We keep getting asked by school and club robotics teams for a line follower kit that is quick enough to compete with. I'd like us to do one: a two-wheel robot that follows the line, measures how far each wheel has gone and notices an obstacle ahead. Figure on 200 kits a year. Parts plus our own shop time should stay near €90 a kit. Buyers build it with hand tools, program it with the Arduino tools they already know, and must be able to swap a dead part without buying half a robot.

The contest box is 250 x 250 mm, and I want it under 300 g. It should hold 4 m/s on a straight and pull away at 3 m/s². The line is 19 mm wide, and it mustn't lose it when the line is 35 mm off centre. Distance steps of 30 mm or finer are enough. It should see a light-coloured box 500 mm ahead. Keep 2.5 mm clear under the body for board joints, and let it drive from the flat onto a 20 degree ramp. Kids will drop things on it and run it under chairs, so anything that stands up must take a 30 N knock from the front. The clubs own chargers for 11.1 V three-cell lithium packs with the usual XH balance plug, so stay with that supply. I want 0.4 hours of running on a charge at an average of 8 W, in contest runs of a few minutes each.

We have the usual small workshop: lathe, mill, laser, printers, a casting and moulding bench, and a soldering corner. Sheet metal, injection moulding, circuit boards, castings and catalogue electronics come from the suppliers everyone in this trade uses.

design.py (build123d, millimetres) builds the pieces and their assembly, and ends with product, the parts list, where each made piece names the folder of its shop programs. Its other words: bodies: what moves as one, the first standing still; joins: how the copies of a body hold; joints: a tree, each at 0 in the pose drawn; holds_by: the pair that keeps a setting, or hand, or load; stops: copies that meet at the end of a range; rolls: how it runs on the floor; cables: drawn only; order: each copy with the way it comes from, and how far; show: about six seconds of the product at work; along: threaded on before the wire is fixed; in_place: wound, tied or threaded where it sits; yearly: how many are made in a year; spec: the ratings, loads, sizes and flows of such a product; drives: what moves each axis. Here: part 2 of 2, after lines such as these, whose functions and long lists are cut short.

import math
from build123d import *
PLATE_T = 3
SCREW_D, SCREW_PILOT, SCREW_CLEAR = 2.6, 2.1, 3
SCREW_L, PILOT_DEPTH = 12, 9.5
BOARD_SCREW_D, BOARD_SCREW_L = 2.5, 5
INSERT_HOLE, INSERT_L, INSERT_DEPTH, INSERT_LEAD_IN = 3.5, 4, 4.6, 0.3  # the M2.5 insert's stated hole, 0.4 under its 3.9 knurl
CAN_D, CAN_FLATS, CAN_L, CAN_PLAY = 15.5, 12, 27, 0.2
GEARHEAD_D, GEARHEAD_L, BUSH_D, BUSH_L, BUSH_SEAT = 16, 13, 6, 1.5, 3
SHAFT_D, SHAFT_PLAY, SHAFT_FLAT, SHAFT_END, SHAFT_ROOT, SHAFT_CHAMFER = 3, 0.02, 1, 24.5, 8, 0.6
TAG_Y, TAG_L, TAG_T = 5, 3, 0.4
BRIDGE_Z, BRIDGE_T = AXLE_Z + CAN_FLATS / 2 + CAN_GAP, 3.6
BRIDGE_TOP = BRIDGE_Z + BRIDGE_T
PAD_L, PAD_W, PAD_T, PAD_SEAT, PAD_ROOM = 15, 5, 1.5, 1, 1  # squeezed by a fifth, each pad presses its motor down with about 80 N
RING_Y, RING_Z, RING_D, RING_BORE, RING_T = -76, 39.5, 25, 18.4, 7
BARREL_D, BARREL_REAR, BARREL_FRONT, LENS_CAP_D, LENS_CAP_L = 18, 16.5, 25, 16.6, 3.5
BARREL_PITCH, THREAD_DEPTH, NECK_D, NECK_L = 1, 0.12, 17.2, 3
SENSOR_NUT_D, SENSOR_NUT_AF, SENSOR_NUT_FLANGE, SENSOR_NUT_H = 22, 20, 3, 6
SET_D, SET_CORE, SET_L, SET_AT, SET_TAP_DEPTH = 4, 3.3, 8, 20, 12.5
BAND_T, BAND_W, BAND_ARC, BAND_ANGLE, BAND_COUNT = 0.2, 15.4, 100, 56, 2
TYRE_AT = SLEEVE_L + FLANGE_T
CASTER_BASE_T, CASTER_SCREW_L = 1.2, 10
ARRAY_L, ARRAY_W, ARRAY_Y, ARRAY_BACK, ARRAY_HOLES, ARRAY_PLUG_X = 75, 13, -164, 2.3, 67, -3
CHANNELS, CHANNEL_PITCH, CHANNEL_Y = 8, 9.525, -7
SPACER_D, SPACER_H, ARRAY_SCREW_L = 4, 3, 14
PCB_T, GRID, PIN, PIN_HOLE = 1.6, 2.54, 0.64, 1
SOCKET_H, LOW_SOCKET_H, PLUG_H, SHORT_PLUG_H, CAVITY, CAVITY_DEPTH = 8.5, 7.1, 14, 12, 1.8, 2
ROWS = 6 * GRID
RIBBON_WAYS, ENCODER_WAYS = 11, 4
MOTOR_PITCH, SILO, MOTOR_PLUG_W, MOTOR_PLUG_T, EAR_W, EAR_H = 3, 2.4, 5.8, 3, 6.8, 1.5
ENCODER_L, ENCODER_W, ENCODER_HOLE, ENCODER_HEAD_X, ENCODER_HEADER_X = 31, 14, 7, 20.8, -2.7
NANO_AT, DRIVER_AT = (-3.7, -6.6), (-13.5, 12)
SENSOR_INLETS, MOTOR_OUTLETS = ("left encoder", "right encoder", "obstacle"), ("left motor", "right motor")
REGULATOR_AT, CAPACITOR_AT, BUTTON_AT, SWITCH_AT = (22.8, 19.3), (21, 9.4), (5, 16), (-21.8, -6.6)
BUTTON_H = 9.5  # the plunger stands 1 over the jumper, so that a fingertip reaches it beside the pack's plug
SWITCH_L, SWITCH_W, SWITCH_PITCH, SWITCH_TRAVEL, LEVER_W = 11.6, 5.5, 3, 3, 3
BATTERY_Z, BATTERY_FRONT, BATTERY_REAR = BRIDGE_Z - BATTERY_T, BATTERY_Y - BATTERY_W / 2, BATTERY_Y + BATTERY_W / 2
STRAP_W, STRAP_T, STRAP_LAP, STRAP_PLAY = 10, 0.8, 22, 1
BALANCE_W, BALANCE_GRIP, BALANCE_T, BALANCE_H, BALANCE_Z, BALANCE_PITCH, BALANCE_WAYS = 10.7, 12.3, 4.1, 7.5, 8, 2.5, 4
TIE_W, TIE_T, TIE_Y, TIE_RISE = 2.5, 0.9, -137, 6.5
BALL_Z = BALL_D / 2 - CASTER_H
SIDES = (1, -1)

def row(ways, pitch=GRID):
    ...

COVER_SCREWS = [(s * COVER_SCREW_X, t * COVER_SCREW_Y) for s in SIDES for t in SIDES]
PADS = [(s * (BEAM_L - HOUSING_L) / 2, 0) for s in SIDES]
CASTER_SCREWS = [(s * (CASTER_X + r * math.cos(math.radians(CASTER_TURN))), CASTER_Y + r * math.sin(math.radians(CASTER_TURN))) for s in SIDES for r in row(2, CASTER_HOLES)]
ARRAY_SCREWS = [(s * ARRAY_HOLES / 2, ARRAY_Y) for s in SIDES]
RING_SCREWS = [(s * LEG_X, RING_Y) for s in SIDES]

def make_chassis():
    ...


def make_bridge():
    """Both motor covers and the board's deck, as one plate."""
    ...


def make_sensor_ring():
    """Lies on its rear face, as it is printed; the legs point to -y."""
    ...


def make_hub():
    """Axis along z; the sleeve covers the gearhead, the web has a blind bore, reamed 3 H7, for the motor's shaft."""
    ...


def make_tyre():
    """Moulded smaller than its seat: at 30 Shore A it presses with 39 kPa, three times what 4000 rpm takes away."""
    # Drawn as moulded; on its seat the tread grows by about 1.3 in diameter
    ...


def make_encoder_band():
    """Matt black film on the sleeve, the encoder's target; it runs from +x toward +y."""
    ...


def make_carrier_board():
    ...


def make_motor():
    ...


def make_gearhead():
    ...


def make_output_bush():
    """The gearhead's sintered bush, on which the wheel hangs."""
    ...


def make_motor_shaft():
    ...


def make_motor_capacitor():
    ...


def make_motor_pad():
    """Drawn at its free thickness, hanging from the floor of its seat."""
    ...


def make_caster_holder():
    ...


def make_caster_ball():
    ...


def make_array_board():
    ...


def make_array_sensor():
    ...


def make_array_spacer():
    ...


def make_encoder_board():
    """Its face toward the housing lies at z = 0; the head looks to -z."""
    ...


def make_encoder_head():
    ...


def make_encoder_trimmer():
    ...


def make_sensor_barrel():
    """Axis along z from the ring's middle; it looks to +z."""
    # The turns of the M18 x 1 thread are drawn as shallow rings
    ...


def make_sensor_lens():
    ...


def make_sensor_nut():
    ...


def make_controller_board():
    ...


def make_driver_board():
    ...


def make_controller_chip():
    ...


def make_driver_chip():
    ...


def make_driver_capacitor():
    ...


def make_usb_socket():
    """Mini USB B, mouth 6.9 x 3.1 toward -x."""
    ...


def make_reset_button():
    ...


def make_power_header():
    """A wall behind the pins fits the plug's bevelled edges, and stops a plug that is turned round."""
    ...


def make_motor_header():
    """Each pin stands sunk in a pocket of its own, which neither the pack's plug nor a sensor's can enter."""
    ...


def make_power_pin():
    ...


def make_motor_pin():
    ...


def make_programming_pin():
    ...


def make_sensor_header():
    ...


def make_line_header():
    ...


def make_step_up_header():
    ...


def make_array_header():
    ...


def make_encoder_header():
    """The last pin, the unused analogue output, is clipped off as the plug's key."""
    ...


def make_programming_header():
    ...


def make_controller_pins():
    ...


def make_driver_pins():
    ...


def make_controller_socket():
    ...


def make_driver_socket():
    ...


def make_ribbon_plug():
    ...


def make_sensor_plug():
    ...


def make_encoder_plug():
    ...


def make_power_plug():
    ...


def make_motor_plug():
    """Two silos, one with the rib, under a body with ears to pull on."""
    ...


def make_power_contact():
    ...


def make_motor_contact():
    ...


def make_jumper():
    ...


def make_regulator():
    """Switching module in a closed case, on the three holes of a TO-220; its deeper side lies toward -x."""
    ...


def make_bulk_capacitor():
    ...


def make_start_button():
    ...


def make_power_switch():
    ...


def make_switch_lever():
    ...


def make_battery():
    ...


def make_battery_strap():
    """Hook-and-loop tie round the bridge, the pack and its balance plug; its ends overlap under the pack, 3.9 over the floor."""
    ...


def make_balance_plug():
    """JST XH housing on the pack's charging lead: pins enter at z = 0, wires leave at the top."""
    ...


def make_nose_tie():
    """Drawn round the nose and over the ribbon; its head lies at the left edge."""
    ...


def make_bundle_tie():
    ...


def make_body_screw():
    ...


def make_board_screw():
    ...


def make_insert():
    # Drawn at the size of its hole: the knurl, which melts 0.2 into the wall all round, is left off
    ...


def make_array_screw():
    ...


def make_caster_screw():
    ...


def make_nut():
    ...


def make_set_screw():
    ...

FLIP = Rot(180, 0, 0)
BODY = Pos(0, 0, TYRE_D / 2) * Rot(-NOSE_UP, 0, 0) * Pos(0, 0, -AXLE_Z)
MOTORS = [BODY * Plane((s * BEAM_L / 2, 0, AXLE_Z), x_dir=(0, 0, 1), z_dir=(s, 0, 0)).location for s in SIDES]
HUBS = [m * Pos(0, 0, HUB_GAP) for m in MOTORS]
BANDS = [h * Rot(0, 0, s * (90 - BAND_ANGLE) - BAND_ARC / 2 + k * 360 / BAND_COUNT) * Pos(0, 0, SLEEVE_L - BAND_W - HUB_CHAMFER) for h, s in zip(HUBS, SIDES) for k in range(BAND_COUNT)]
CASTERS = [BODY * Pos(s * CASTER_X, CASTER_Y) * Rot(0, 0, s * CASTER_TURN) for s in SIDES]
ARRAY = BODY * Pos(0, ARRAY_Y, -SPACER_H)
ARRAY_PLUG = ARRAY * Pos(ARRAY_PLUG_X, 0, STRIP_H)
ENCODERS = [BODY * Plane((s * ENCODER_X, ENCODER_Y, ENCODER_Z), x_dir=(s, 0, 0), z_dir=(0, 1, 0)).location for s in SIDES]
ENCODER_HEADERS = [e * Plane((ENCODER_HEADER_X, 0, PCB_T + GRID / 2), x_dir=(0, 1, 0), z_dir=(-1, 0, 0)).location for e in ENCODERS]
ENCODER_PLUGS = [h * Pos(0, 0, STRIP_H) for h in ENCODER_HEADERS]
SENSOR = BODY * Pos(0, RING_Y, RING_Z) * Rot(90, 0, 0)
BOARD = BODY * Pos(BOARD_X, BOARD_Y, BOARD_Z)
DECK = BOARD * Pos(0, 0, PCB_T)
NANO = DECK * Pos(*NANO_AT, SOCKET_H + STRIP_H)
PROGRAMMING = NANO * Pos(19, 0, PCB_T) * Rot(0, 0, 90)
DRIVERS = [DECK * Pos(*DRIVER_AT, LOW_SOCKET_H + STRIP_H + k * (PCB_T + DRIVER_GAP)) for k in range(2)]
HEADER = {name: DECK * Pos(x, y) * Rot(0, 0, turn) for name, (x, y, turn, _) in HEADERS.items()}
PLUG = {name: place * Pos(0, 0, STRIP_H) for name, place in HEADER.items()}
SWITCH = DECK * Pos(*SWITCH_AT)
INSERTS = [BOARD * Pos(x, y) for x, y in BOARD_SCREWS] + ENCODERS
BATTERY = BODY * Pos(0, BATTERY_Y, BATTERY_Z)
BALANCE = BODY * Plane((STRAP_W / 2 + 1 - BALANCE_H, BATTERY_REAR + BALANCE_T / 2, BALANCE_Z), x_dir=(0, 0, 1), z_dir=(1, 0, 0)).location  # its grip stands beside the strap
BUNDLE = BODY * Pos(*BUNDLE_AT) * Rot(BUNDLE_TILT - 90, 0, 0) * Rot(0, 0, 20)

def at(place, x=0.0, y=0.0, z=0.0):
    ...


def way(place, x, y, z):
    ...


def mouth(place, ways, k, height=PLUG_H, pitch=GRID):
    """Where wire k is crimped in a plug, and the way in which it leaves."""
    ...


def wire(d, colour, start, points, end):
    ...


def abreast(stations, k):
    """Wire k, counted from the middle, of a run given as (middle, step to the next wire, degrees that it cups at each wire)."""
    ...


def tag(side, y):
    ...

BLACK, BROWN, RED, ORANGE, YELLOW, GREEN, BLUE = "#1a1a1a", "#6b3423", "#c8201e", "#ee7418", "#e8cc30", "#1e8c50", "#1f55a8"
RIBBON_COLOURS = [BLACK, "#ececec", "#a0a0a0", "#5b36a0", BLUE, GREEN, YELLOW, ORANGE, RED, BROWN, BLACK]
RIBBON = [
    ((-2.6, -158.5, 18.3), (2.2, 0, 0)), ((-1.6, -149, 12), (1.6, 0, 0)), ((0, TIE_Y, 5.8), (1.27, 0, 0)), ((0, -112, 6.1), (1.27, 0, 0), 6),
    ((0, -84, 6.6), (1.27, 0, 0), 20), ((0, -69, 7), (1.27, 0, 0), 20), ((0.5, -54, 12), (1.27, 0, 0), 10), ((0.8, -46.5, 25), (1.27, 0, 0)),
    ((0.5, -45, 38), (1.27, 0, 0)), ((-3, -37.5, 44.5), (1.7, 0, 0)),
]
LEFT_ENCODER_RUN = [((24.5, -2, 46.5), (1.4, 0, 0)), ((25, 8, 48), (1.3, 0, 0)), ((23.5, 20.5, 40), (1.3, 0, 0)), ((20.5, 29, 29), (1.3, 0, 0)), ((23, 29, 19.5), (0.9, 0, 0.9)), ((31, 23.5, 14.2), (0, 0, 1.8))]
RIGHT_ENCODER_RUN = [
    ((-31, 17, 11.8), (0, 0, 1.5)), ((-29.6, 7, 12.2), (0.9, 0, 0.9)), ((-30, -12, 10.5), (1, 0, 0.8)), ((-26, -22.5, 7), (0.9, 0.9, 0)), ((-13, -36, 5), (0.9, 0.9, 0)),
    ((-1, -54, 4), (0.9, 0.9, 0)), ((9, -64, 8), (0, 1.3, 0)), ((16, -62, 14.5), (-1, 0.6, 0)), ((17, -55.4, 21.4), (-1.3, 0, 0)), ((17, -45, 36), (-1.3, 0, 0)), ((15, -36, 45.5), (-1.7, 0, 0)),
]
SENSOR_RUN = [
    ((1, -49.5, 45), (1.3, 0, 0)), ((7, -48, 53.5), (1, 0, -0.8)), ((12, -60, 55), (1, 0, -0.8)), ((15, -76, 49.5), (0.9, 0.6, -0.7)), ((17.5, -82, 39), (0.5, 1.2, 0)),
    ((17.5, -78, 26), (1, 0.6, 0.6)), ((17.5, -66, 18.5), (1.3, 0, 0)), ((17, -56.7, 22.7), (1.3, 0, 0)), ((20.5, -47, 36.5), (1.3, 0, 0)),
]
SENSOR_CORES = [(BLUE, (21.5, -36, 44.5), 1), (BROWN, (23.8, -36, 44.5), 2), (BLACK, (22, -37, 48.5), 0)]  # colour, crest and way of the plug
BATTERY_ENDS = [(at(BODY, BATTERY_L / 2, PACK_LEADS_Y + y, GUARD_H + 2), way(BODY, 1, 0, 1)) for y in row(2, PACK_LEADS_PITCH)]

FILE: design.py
BALANCE_RUN = [((18.2, 15.2, 6), (0, 0, 1.3)), ((14.8, 16.6, 5.7), (0, 0, 1.5)), ((10.5, 13.8, 4.8), (0, 0, 2.1))]
BALANCE_ENDS = [(at(BODY, 19, BATTERY_REAR, BALANCE_Z + z), way(BODY, 0, 1, 0)) for z in row(BALANCE_WAYS, 1.3)]

wires = [
    *[wire(1.2, c, mouth(ARRAY_PLUG, RIBBON_WAYS, k), abreast(RIBBON, k - RIBBON_WAYS // 2), mouth(PLUG["line"], RIBBON_WAYS, k)) for k, c in enumerate(RIBBON_COLOURS)],
    *[wire(1.2, c, mouth(PLUG["left encoder"], 3, k), abreast(LEFT_ENCODER_RUN, k - 1), mouth(ENCODER_PLUGS[0], ENCODER_WAYS, 2 - k, SHORT_PLUG_H)) for k, c in enumerate((ORANGE, YELLOW, GREEN))],
    *[wire(1.2, c, mouth(ENCODER_PLUGS[1], ENCODER_WAYS, k, SHORT_PLUG_H), abreast(RIGHT_ENCODER_RUN, k - 1), mouth(PLUG["right encoder"], 3, 2 - k)) for k, c in enumerate((GREEN, BLUE, YELLOW))],
    *[wire(1.3, c, (at(SENSOR, 1.3 * (k - 1), 0, -BARREL_REAR - 1.5), way(SENSOR, 0, 0, -1)), [*abreast(SENSOR_RUN, k - 1), crest], mouth(PLUG["obstacle"], 3, pin)) for k, (c, crest, pin) in enumerate(SENSOR_CORES)],
    wire(1.5, RED, mouth(PLUG["right motor"], 2, 0, pitch=MOTOR_PITCH), [(-24, 17, 47), (-35, 21, 52), (-44, 28, 44), (-47, 28, 31), (-42, 18.5, 21), (-36.5, 16, 14), (-33.5, 8.5, 10.5)], tag(-1, TAG_Y)),
    wire(1.5, BLACK, mouth(PLUG["right motor"], 2, 1, pitch=MOTOR_PITCH), [(-20.5, 14.5, 46), (-31, 15, 52), (-42, 21, 45), (-48, 22, 32), (-47, 17.5, 21), (-42, 15, 10), (-34, 11.5, 5.5), (-31.5, 0, 6)], tag(-1, -TAG_Y)),
    wire(1.5, RED, mouth(PLUG["left motor"], 2, 0, pitch=MOTOR_PITCH), [(-10, 16.5, 43.5), (4, 23, 43), (17, 24.5, 34), (27, 21, 22), (32, 16, 12), (32.5, 8.5, 8.5)], tag(1, TAG_Y)),
    wire(1.5, BLACK, mouth(PLUG["left motor"], 2, 1, pitch=MOTOR_PITCH), [(-4.5, 18.5, 46), (4, 26, 43.5), (14, 30, 30), (23, 25, 15), (31.5, 15, 6.5), (31.5, 0, 5.5)], tag(1, -TAG_Y)),
    wire(1.8, RED, mouth(PLUG["battery"], 2, 0), [(17.5, 10, 50), (26, 21, 53), (34, 29, 43), (36, 26, 29), (35, 14, 22), (33, 3, 19)], BATTERY_ENDS[0]),
    wire(1.8, BLACK, mouth(PLUG["battery"], 2, 1), [(18, 13.5, 46), (28, 21, 49), (36, 26, 48.5), (42, 27, 40), (42, 24, 27), (35.5, 13, 24.5), (31.5, 4.5, 19.5)], BATTERY_ENDS[1]),
    *[wire(1, c, BALANCE_ENDS[k], abreast(BALANCE_RUN, k), mouth(BALANCE, BALANCE_WAYS, k, BALANCE_H, BALANCE_PITCH)) for k, c in enumerate((BLACK, BLUE, YELLOW, RED))],
]

if __name__ == "__main__":
    hub, tyre, band, shaft, set_screw = make_hub(), make_tyre(), make_encoder_band(), make_motor_shaft(), make_set_screw()
    motor, gearhead, motor_capacitor, holder, ball = make_motor(), make_gearhead(), make_motor_capacitor(), make_caster_holder(), make_caster_ball()
    motor_pad, motor_header, motor_pin, motor_plug, motor_contact = make_motor_pad(), make_motor_header(), make_motor_pin(), make_motor_plug(), make_motor_contact()
    bush, power_pin, power_contact, programming_pin = make_output_bush(), make_power_pin(), make_power_contact(), make_programming_pin()
    body_screw, board_screw, array_screw, caster_screw, nut = make_body_screw(), make_board_screw(), make_array_screw(), make_caster_screw(), make_nut()
    array_sensor, spacer, sensor_nut, insert = make_array_sensor(), make_array_spacer(), make_sensor_nut(), make_insert()
    encoder_board, encoder_head, trimmer, encoder_header = make_encoder_board(), make_encoder_head(), make_encoder_trimmer(), make_encoder_header()
    driver_board, driver_chip, driver_capacitor, driver_pins = make_driver_board(), make_driver_chip(), make_driver_capacitor(), make_driver_pins()
    controller_pins, controller_socket, driver_socket, sensor_header = make_controller_pins(), make_controller_socket(), make_driver_socket(), make_sensor_header()
    ribbon_plug, sensor_plug, encoder_plug = make_ribbon_plug(), make_sensor_plug(), make_encoder_plug()
    assembly = Compound(children=[
        BODY * make_chassis(),  # Chassis-1
        BODY * Pos(0, 0, BRIDGE_Z) * make_bridge(),  # Bridge-1
        SENSOR * Pos(0, 0, -RING_T / 2) * make_sensor_ring(),  # Sensor ring-1
        *[BODY * p * body_screw for p in [Pos(x, y, BRIDGE_TOP) for x, y in COVER_SCREWS] + [Pos(x, y) * FLIP for x, y in RING_SCREWS]],  # Body screw
        *[p * insert for p in INSERTS],  # Insert
        *[m * motor for m in MOTORS],  # Motor
        *[m * gearhead for m in MOTORS],  # Gearhead
        *[m * bush for m in MOTORS],  # Output bush
        *[m * shaft for m in MOTORS],  # Motor shaft
        *[m * Pos(0, 0, -CAN_L - 2) * motor_capacitor for m in MOTORS],  # Motor capacitor
        *[BODY * Pos(x, y, BRIDGE_Z + PAD_SEAT) * motor_pad for x, y in PADS],  # Motor pad
        *[h * hub for h in HUBS],  # Hub
        *[h * Pos(SHAFT_FLAT + SET_L, 0, SET_AT) * Rot(0, 90, 0) * set_screw for h in HUBS],  # Set screw
        *[h * Pos(0, 0, TYRE_AT) * tyre for h in HUBS],  # Tyre
        *[b * band for b in BANDS],  # Encoder band
        *[e * encoder_board for e in ENCODERS],  # Encoder board
        *[e * Pos(ENCODER_HEAD_X, 0) * encoder_head for e in ENCODERS],  # Encoder head
        *[e * Pos(8.3, -3.5, PCB_T) * trimmer for e in ENCODERS],  # Encoder trimmer
        *[h * encoder_header for h in ENCODER_HEADERS],  # Encoder header
        *[p * encoder_plug for p in ENCODER_PLUGS],  # Encoder plug
        *[c * holder for c in CASTERS],  # Caster holder
        *[c * Pos(0, 0, BALL_Z) * ball for c in CASTERS],  # Caster ball
        *[BODY * Pos(x, y, -CASTER_BASE_T) * FLIP * caster_screw for x, y in CASTER_SCREWS],  # Caster screw
        ARRAY * make_array_board(),  # Array board-1
        *[ARRAY * Pos(x, CHANNEL_Y, -PCB_T) * array_sensor for x in row(CHANNELS, CHANNEL_PITCH)],  # Array sensor
        ARRAY * Pos(ARRAY_PLUG_X, 0) * make_array_header(),  # Array header-1
        *[BODY * Pos(x, y) * spacer for x, y in ARRAY_SCREWS],  # Array spacer
        *[BODY * Pos(x, y, -SPACER_H - PCB_T) * FLIP * array_screw for x, y in ARRAY_SCREWS],  # Array screw
        *[BODY * Pos(x, y, PLATE_T) * nut for x, y in CASTER_SCREWS + ARRAY_SCREWS],  # Nut
        SENSOR * make_sensor_barrel(),  # Sensor barrel-1
        SENSOR * Pos(0, 0, BARREL_FRONT) * make_sensor_lens(),  # Sensor lens-1
        *[SENSOR * turn * Pos(0, 0, RING_T / 2) * sensor_nut for turn in (Rot(0, 0, 0), FLIP)],  # Sensor nut
        BODY * make_battery_strap(),  # Battery strap-1
        BATTERY * make_battery(),  # Battery-1
        BALANCE * make_balance_plug(),  # Balance plug-1
        BOARD * make_carrier_board(),  # Carrier board-1
        *[p * Pos(0, 0, PCB_T) * board_screw for p in INSERTS],  # Board screw
        *[DECK * Pos(*NANO_AT) * Pos(0, s * ROWS / 2) * controller_socket for s in SIDES],  # Controller socket
        *[DECK * Pos(*DRIVER_AT) * Pos(0, s * ROWS / 2) * driver_socket for s in SIDES],  # Driver socket
        HEADER["line"] * make_line_header(),  # Line header-1
        *[HEADER[n] * sensor_header for n in SENSOR_INLETS],  # Sensor header
        HEADER["step-up"] * make_step_up_header(),  # Step-up header-1
        HEADER["battery"] * make_power_header(),  # Power header-1
        *[HEADER["battery"] * Pos(x, 0) * power_pin for x in row(2)],  # Power pin
        *[HEADER[n] * motor_header for n in MOTOR_OUTLETS],  # Motor header
        *[HEADER[n] * Pos(x, 0) * motor_pin for n in MOTOR_OUTLETS for x in row(2, MOTOR_PITCH)],  # Motor pin
        DECK * Pos(*REGULATOR_AT) * make_regulator(),  # Regulator-1
        DECK * Pos(*CAPACITOR_AT) * make_bulk_capacitor(),  # Bulk capacitor-1
        DECK * Pos(*BUTTON_AT) * make_start_button(),  # Start button-1
        SWITCH * make_power_switch(),  # Power switch-1
        SWITCH * Pos(0, SWITCH_TRAVEL / 2) * make_switch_lever(),  # Switch lever-1
        NANO * make_controller_board(),  # Controller board-1
        *[NANO * Pos(0, s * ROWS / 2) * FLIP * controller_pins for s in SIDES],  # Controller pins
        NANO * Pos(-6.3, -0.3, PCB_T) * Rot(0, 0, 45) * make_controller_chip(),  # Controller chip-1
        NANO * Pos(-18.9, 0, PCB_T) * make_usb_socket(),  # USB socket-1
        NANO * Pos(3.7, 0, PCB_T) * make_reset_button(),  # Reset button-1
        PROGRAMMING * make_programming_header(),  # Programming header-1
        *[PROGRAMMING * Pos(x, y) * programming_pin for x in row(3) for y in row(2)],  # Programming pin
        *[d * driver_board for d in DRIVERS],  # Driver board
        *[d * Pos(-3, 0, PCB_T) * driver_chip for d in DRIVERS],  # Driver chip
        *[d * Pos(8.2, 1.8, PCB_T) * driver_capacitor for d in DRIVERS],  # Driver capacitor
        *[DRIVERS[0] * Pos(0, s * ROWS / 2) * FLIP * driver_pins for s in SIDES],  # Driver pins
        *[p * ribbon_plug for p in (ARRAY_PLUG, PLUG["line"])],  # Ribbon plug
        *[PLUG[n] * sensor_plug for n in SENSOR_INLETS],  # Sensor plug
        PLUG["battery"] * make_power_plug(),  # Power plug-1
        *[PLUG["battery"] * Pos(x, 0) * power_contact for x in row(2)],  # Power contact
        *[PLUG[n] * motor_plug for n in MOTOR_OUTLETS],  # Motor plug
        *[PLUG[n] * Pos(x, 0) * motor_contact for n in MOTOR_OUTLETS for x in row(2, MOTOR_PITCH)],  # Motor contact
        PLUG["step-up"] * Pos(-GRID / 2, 0) * make_jumper(),  # Jumper-1
        BODY * Pos(0, TIE_Y) * make_nose_tie(),  # Nose tie-1
        BUNDLE * make_bundle_tie(),  # Bundle tie-1
    ])


def copies(name, first, last=None):
    return [f"{name}-{k}" for k in (range(first, last + 1) if last else range(1, first + 1))]


def bought(name, finish, material, grams, **more):
    return {"bought": name, "finish": finish, "material": material, "grams": grams, **more}


def put(names, source, travel):
    return {"put": names, "from": source, "travel": travel}


PRINTED = {"material": "PLA", "finish": "#8fe05c plastic"}  # a toughened grade of PLA
GEARMOTOR = "DC gear motor 16 mm 12 V 4000 rpm, ratio 4:1, stall 1.5 A"
CASTER = "ball caster 9.5 mm steel ball"
LINE_ARRAY = "reflectance sensor array QTR-8A 5 V 100 mA"
ENCODER = "reflective sensor module TCRT5000 5 V 15 mA"
OBSTACLE = "infrared proximity sensor E18-D80NK M18 5 V 25 mA"
CONTROLLER = "controller module Arduino Nano 5 V"
DRIVER = "double motor driver module, 2 x TB6612FNG stacked, 13.5 V 2.4 A"
REGULATOR = "switching regulator module 11.6 x 8.5 x 10.4, 3 pins in the order of a 7805, 5 V 0.5 A"
PACK = "LiPo battery pack 3S 11.1 V 400 mAh 25C"
POWER_SWITCH = "slide switch SPDT right-angle 30 V 0.3 A"
POWER_HEADER, POWER_PLUG = "polarised pin header 1 x 2 for an RCY plug, 3 A", "JST RCY plug 2-pole 3 A"
MOTOR_HEADER, MOTOR_PLUG = "keyed shrouded header 1 x 2, 3.0 mm, 5 A", "keyed crimp plug 1 x 2, 3.0 mm, 5 A"
DARK = "#161616 plastic"
TOP, UNDER, FRONT, REAR, LEFT, RIGHT = (way(BODY, *v) for v in ((0, 0, 1), (0, 0, -1), (0, -1, 0), (0, 1, 0), (1, 0, 0), (-1, 0, 0)))
ON_BOARD = [*copies("Controller socket", 2), *copies("Driver socket", 2), "Line header-1", *copies("Sensor header", 3), "Step-up header-1", "Bulk capacitor-1", "Start button-1"]
PLUGGED = [
    ("Ribbon plug-1", "Array header-1"), ("Ribbon plug-2", "Line header-1"), ("Jumper-1", "Step-up header-1"),
    *zip(copies("Sensor plug", 3), copies("Sensor header", 3)),
]
SEATED = [*zip(copies("Controller pins", 2), copies("Controller socket", 2)), *zip(copies("Driver pins", 2), copies("Driver socket", 2)), *zip(copies("Encoder plug", 2), copies("Encoder header", 2))]
CONTACTS = [*zip(copies("Power contact", 2), copies("Power pin", 2)), *zip(copies("Motor contact", 4), copies("Motor pin", 4))]
WHEELS = (("left wheel", 1, LEFT), ("right wheel", 2, RIGHT))

product = {
    "name": "Two-wheel line follower robot",
    "yearly": 200,
    "pieces": {
        "Chassis": {"folder": "chassis", **PRINTED},
        "Bridge": {"folder": "bridge", **PRINTED},
        "Sensor ring": {"folder": "sensor_ring", **PRINTED},
        "Hub": {"folder": "hub", "material": "aluminium 6061-T6", "finish": "aluminium"},
        "Tyre": {"folder": "tyre", "material": "silicone", "finish": "#d41c1c rubber"},
        "Encoder band": {"folder": "encoder_band", "material": "PET", "finish": DARK},
        "Carrier board": {"folder": "carrier_board", "material": "FR4", "finish": DARK},
        # A bought piece lists its main material only: the pins and contacts of headers, sockets and plugs are plated brass
        "Motor": bought(GEARMOTOR, "zinc steel", "steel", 14.5),
        "Gearhead": bought(GEARMOTOR, "brass", "brass", 6),
        "Output bush": bought(GEARMOTOR, "bronze", "sintered bronze", 0.6),
        "Motor shaft": bought(GEARMOTOR, "steel", "steel", 1),
        "Motor capacitor": bought("ceramic capacitor 100 nF 50 V", "#c8862c plastic", "ceramic", 0.1),
        "Motor pad": bought(f"self-adhesive rubber pad {PAD_L} x {PAD_W} x {PAD_T}, 40 Shore A", "black rubber", "rubber EPDM", 0.13),
        "Caster holder": bought(CASTER, DARK, "ABS", 0.5),
        "Caster ball": bought(CASTER, "chrome", "steel", 3.5),
        "Array board": bought(LINE_ARRAY, "#14452f plastic", "FR4", 2.8),
        "Array sensor": bought(LINE_ARRAY, DARK, "PC", 0.04),
        "Array header": bought(LINE_ARRAY, DARK, "PA6", 0.6),
        "Array spacer": bought("nylon spacer 4 x 2.2 x 3", "white plastic", "PA6", 0.03),
        "Encoder board": bought(ENCODER, "#14283c plastic", "FR4", 1.5),
        "Encoder head": bought(ENCODER, DARK, "PC", 0.4),
        "Encoder trimmer": bought(ENCODER, "#2a5cb8 plastic", "PBT", 0.4),
        "Encoder header": bought(ENCODER, DARK, "PA6", 0.2),
        "Sensor barrel": bought(OBSTACLE, "#f09a14 plastic", "ABS", 12, threads=[{"male": True, "d": BARREL_D, "pitch": BARREL_PITCH, "from": [0, 0, -BARREL_REAR], "to": [0, 0, BARREL_FRONT - NECK_L]}]),
        "Sensor lens": bought(OBSTACLE, "#33162f plastic", "PC", 0.6),
        "Sensor nut": bought("plastic flange nut M18 x 1", DARK, "PA6", 1, threads=[{"male": False, "d": BARREL_D, "pitch": BARREL_PITCH, "from": [0, 0, 0], "to": [0, 0, SENSOR_NUT_H]}]),
        "Battery": bought(PACK, "#2458b0 plastic", "lithium polymer", 38),
        "Balance plug": bought(PACK, "white plastic", "PA6", 0.3),
        "Battery strap": bought(f"hook-and-loop strap {STRAP_W} x 120", DARK, "fabric", 0.5, flexible=True),
        "Controller board": bought(CONTROLLER, "#1c3c5c plastic", "FR4", 3),
        "Controller pins": bought(CONTROLLER, DARK, "PA6", 0.8),
        "Controller chip": bought(CONTROLLER, "#303030 plastic", "epoxy", 0.15),
        "USB socket": bought(CONTROLLER, "nickel", "steel", 0.6),
        "Reset button": bought(CONTROLLER, "nickel", "steel", 0.1),
        "Programming header": bought(CONTROLLER, DARK, "PA6", 0.1),
        "Programming pin": bought(CONTROLLER, "tin", "brass", 0.03),
        "Driver board": bought(DRIVER, "#c8242c plastic", "FR4", 1.2),
        "Driver chip": bought(DRIVER, "#303030 plastic", "epoxy", 0.15),
        "Driver capacitor": bought(DRIVER, "#d0963c plastic", "epoxy", 0.06),
        "Driver pins": bought(DRIVER, "#8c8c8c plastic", "PA6", 0.5),
        "Controller socket": bought("socket strip 1 x 15, 2.54 mm, 3 A", DARK, "PA6", 1.2),
        "Driver socket": bought("low socket strip 1 x 8, 2.54 mm, 3 A", DARK, "PA6", 0.6),
        "Line header": bought("keyed shrouded header 1 x 11, 2.54 mm, 3 A", DARK, "PA6", 1.1),
        "Sensor header": bought("keyed shrouded header 1 x 3, 2.54 mm, 3 A", DARK, "PA6", 0.35),
        "Step-up header": bought("pin header 1 x 3, 2.54 mm, 3 A", DARK, "PA6", 0.15),
        "Power header": bought(POWER_HEADER, DARK, "PA6", 0.1),
        "Power pin": bought(POWER_HEADER, "tin", "brass", 0.04),
        "Motor header": bought(MOTOR_HEADER, DARK, "PA6", 0.17),
        "Motor pin": bought(MOTOR_HEADER, "tin", "brass", 0.04),
        "Regulator": bought(REGULATOR, DARK, "epoxy", 1.9),
        "Bulk capacitor": bought("electrolytic capacitor 100 uF 25 V 105 C", "aluminium", "aluminium", 0.4),
        "Start button": bought(f"tactile push button 6 x 6 x {BUTTON_H}, 1.6 N, 12 V 50 mA", "#484848 plastic", "PA6", 0.25),
        "Power switch": bought(POWER_SWITCH, "#242424 plastic", "PA6", 0.8),
        "Switch lever": bought(POWER_SWITCH, DARK, "PA6", 0.1),
        "Ribbon plug": bought("keyed crimp plug 1 x 11, 2.54 mm", "#222222 plastic", "PA6", 1.4),
        "Sensor plug": bought("keyed crimp plug 1 x 3, 2.54 mm", "#222222 plastic", "PA6", 0.4),
        "Encoder plug": bought("crimp plug 1 x 4, 2.54 mm, with a polarising peg", "#222222 plastic", "PA6", 0.5),
        "Power plug": bought(POWER_PLUG, "#d02424 plastic", "PA6", 0.2),
        "Power contact": bought(POWER_PLUG, "tin", "brass", 0.06),
        "Motor plug": bought(MOTOR_PLUG, "#d02424 plastic", "PA6", 0.2),
        "Motor contact": bought(MOTOR_PLUG, "tin", "brass", 0.06),
        "Jumper": bought("jumper link 2.54 mm 3 A", DARK, "PA6", 0.1),
        "Nose tie": bought("cable tie 2.5 x 100", "#f0ece0 plastic", "PA6", 0.2),
        "Bundle tie": bought("cable tie 2.5 x 60", "#f0ece0 plastic", "PA6", 0.1),
        "Body screw": bought(f"thread-forming screw {SCREW_D} x {SCREW_L}, low pan head", "blackened steel", "steel", 0.55, threads=[{"male": True, "d": SCREW_D, "pitch": -1.1, "from": [0, 0, 0], "to": [0, 0, -SCREW_L]}]),
        # The metric screws, nuts and set screws go in with a medium thread locker that suits plastics, which is no piece
        "Insert": {"bought": f"INSERT M{BOARD_SCREW_D}x{INSERT_L}", "finish": "brass"},
        "Board screw": {"bought": f"ISO7045 M{BOARD_SCREW_D}x{BOARD_SCREW_L}", "finish": "blackened steel"},
        "Array screw": {"bought": f"ISO7045 M2x{ARRAY_SCREW_L}", "finish": "zinc steel"},
        "Caster screw": {"bought": f"ISO4762 M2x{CASTER_SCREW_L}", "finish": "zinc steel"},
        "Nut": {"bought": "ISO4032 M2", "finish": "zinc steel"},
        "Set screw": {"bought": f"ISO4026 M{SET_D}x{SET_L}", "finish": "blackened steel"},
    },
    "bodies": {
        "frame": ["Chassis-1"],
        **{name: [f"Hub-{k}", f"Tyre-{k}", f"Set screw-{k}", f"Motor shaft-{k}", *copies("Encoder band", 2 * k - 1, 2 * k)] for name, k, _ in WHEELS},
        "left ball": ["Caster ball-1"],
        "right ball": ["Caster ball-2"],
        "switch lever": ["Switch lever-1"],
    },
    "joins": [
        # Knurled inserts, melted in with a hot tip
        *[[insert, host, "press"] for insert, host in zip(copies("Insert", 6), ["Bridge-1"] * 4 + ["Chassis-1"] * 2)],
        # Pads and bands are self-adhesive
        *[[pad, "Bridge-1", "glue"] for pad in copies("Motor pad", 2)],
        *[[f"Encoder band-{k}", f"Hub-{(k + 1) // 2}", "glue"] for k in range(1, 5)],
        # The strap draws the pack up against the bridge; once it is peeled open, the pack drops into the hand
        *[["Battery strap-1", held, "tie"] for held in ("Bridge-1", "Battery-1")],
        ["Nose tie-1", "Chassis-1", "tie"],
        *[[f"Motor capacitor-{k}", f"Motor-{k}", "solder"] for k in (1, 2)],
        # Stretched over the outer flange by hand, and rolled off again to reach the set screw
        *[[f"Tyre-{k}", f"Hub-{k}", "press"] for k in (1, 2)],
        *[[part, "Carrier board-1", "solder"] for part in (*ON_BOARD, *(pin for _, pin in CONTACTS), "Regulator-1", "Power switch-1")],
        # Sprung contacts, pushed on and pulled off by hand
        *[[a, b, "press"] for a, b in (*PLUGGED, *SEATED, *CONTACTS)],
    ],
    "joints": [
        *[{"name": name, "type": "hinge", "on": "frame", "moves": name, "at": at(MOTORS[k - 1], z=GEARHEAD_L), "axis": [1, 0, 0]} for name, k, _ in WHEELS],
        # The balls roll without end in every direction
        *[{"name": f"{side} caster", "type": "ball", "on": "frame", "moves": f"{side} ball", "at": at(c, z=BALL_Z), "axis": [1, 0, 0], "range": {"tilt": [-180, 180], "lean": [-180, 180]}} for side, c in zip(("left", "right"), CASTERS)],
        # Off as drawn; the switch's own detent keeps either end
        {"name": "power", "type": "slide", "on": "frame", "moves": "switch lever", "at": at(SWITCH, -SWITCH_W / 2, SWITCH_TRAVEL / 2, SWITCH_W / 2), "axis": FRONT, "range": [0, SWITCH_TRAVEL], "holds_by": ["Power switch-1", "Switch lever-1"]},
    ],
    "stops": [{"joint": "power", "at": end, "between": ["Switch lever-1", "Power switch-1"]} for end in (0, SWITCH_TRAVEL)],
    # The program limits a start to 0.018 N m a wheel, which keeps the nose down, and switches off a wheel that gives no encoder edge for 0.5 s.
    "drives": [{"joint": name, "by": [f"Gearhead-{k}", f"Motor shaft-{k}"], "rated": 0.008, "peak": 0.031, "speed": 4000 * 6, "brake": False} for name, k, _ in WHEELS],
    "rolls": {"along": [0, -1, 0], "wheels": [["left wheel", "Tyre-1"], ["right wheel", "Tyre-2"], ["left caster.turn", "Caster ball-1"], ["right caster.turn", "Caster ball-2"]]},

    # Rails: pack 11.1 V, 10 A -> red plug (3 A) -> resettable fuse (holds 1.5 A, trips at 3 A) -> reverse-plug guard -> main transistor (12 A)
    #   -> step-up jumper -> drivers' VM. The pack is charged through its white balance plug, on a charger of its own.
    #   Both motors at rated torque draw 1 A with the logic. Stalled on a full pack they draw 3 A with it: 0.32 ohm of pack, fuse and leads ahead of 2 x 8.3 ohm.
    # Stop: the slide switch feeds only the pack's monitor (50 uA), which holds the main transistor on. Off, drives and logic are cut and the pack gives no current.
    #   The monitor lights the red lamp and pulls D7 low under 10.5 V, and cuts off under 9.7 V.
    #   Two solder links, open for the three-cell pack, set the board for two cells: it then takes 7.2 to 13.5 V, warns under 7 V and cuts off under 6.5 V.
    # 5 V, 0.2 A at most: main transistor -> Schottky diode -> switching regulator -> controller, drivers' logic, line array, both encoders, obstacle sensor.
    #   The diode keeps the USB supply off the motors. With the array's emitters lit half of the time (0.13 A) the regulator, about 85 % efficient, loses 0.1 W.
    # Left and right motor (1.5 A stalled): driver channels A and B (2.4 A, 6.4 A peak), 5 A plugs, red and black 0.35 mm2 pairs; braked by shorting.
    # Line array: A0 to A7, emitters on D13, eleven-wire ribbon. Left encoder: D2, orange, yellow, green. Right encoder: D3, green, blue, yellow.
    #   The encoder modules' pins are 5 V, ground and digital out.
    # Obstacle sensor: D4 with a pull-up, black, blue, brown. Start button: D12.
    # Every plug is keyed. The three sensor headers share one order (signal, ground, 5 V), so that a swap does no harm.
    # The ribbon is drawn as single wires, and the heat-shrink sleeves that relieve the motors' tags are left off
    "cables": wires,
    "order": [
        {"put": ["Chassis-1"]},
        put(copies("Insert", 5, 6), REAR, 10),
        put(["Sensor ring-1"], TOP, 10),
        put(copies("Body screw", 5, 6), UNDER, 15),
        *[step for name, k, _ in WHEELS for step in (
            {"group": f"{name} motor", "steps": [{"put": [f"Motor-{k}", f"Gearhead-{k}", f"Output bush-{k}", f"Motor shaft-{k}"]}, put([f"Motor capacitor-{k}"], TOP, 12)]},
            put([f"@{name} motor"], TOP, 25),
        )],
        {"group": "deck", "steps": [{"put": ["Bridge-1"]}, put(copies("Insert", 4), TOP, 10), put(copies("Motor pad", 2), UNDER, 10)]},
        put(["@deck"], TOP, 40),
        put(copies("Body screw", 4), TOP, 15),
        put(["Battery-1", "Balance plug-1"], UNDER, 20),  # its red plug is first fed up through the bridge's left window
        {"put": ["Battery strap-1"], "in_place": "threaded"},
        # The set screw is first run in to the height of the shaft's flat, so that it keys the hub; it is tightened when the hub is home
        *[step for name, k, out in WHEELS for step in (
            {"group": f"{name} hub", "steps": [
                {"put": [f"Hub-{k}"]},
                *[put([f"Encoder band-{j}"], way(BANDS[j - 1] * Rot(0, 0, BAND_ARC / 2), 1, 0, 0), 10) for j in (2 * k - 1, 2 * k)],
                put([f"Set screw-{k}"], TOP, 15),
            ]},
            put([f"@{name} hub"], out, 30),
            put([f"Tyre-{k}"], out, 25),
            put([f"Encoder {part}-{k}" for part in ("board", "head", "trimmer", "header")], REAR, 20),
            put([f"Board screw-{4 + k}"], REAR, 10),
            put([f"Caster holder-{k}", f"Caster ball-{k}"], UNDER, 15),
        )],
        put(copies("Caster screw", 4), UNDER, 20),
        put(copies("Nut", 4), TOP, 10),
        put(copies("Array spacer", 2), UNDER, 10),
        put(["Array board-1", "Array header-1", *copies("Array sensor", CHANNELS)], UNDER, 15),
        put(copies("Array screw", 2), UNDER, 20),
        put(copies("Nut", 5, 6), TOP, 10),
        {"group": "carrier", "steps": [
            {"put": ["Carrier board-1"]},
            put(["Power switch-1", "Switch lever-1"], TOP, 15),
            *[put([part], TOP, 15) for part in ON_BOARD],
            put(["Power header-1", *copies("Power pin", 2)], TOP, 15),
            *[put([f"Motor header-{k}", *copies("Motor pin", 2 * k - 1, 2 * k)], TOP, 15) for k in (1, 2)],
            put(["Regulator-1"], TOP, 15),
        ]},
        put(["@carrier"], TOP, 30),
        put(copies("Board screw", 4), TOP, 20),
        put([c for part in ("board", "chip", "capacitor", "pins") for c in copies(f"Driver {part}", 2)], TOP, 20),
        put(["Controller board-1", *copies("Controller pins", 2), "Controller chip-1", "USB socket-1", "Reset button-1", "Programming header-1", *copies("Programming pin", 6)], TOP, 20),
        {"group": "obstacle sensor", "steps": [{"put": ["Sensor barrel-1", "Sensor lens-1"]}, put(["Sensor nut-1"], FRONT, 30)]},
        put(["@obstacle sensor"], FRONT, 30),
        put(["Sensor nut-2"], REAR, 17),
        put([a for a, _ in PLUGGED], TOP, 20),
        put(["Encoder plug-1"], RIGHT, 10),
        put(["Encoder plug-2"], LEFT, 10),
        *[put([f"Motor plug-{k}", *copies("Motor contact", 2 * k - 1, 2 * k)], TOP, 20) for k in (1, 2)],
        put(["Power plug-1", *copies("Power contact", 2)], TOP, 20),
        {"put": ["Nose tie-1", "Bundle tie-1"], "in_place": "tied"},
    ],
    "show": [
        {"move": {"power": SWITCH_TRAVEL}, "seconds": 0.6},
        {"move": {"roll": 150}, "seconds": 1.4},
        {"move": {"roll": 500}, "seconds": 1.6},
        {"move": {"roll": 0}, "seconds": 2},
        {"move": {"power": 0}, "seconds": 0.4},
    ],
    "spec": {
        "grams": 245,
        "size": [220, 200, 60],
        "volts": 11.1,
        "watts": 8,
        "run_hours": 0.4,
        "loads": [{"on": "Controller board-1", "newtons": 45, "way": UNDER}],  # pushing the controller into its sockets
    },
}
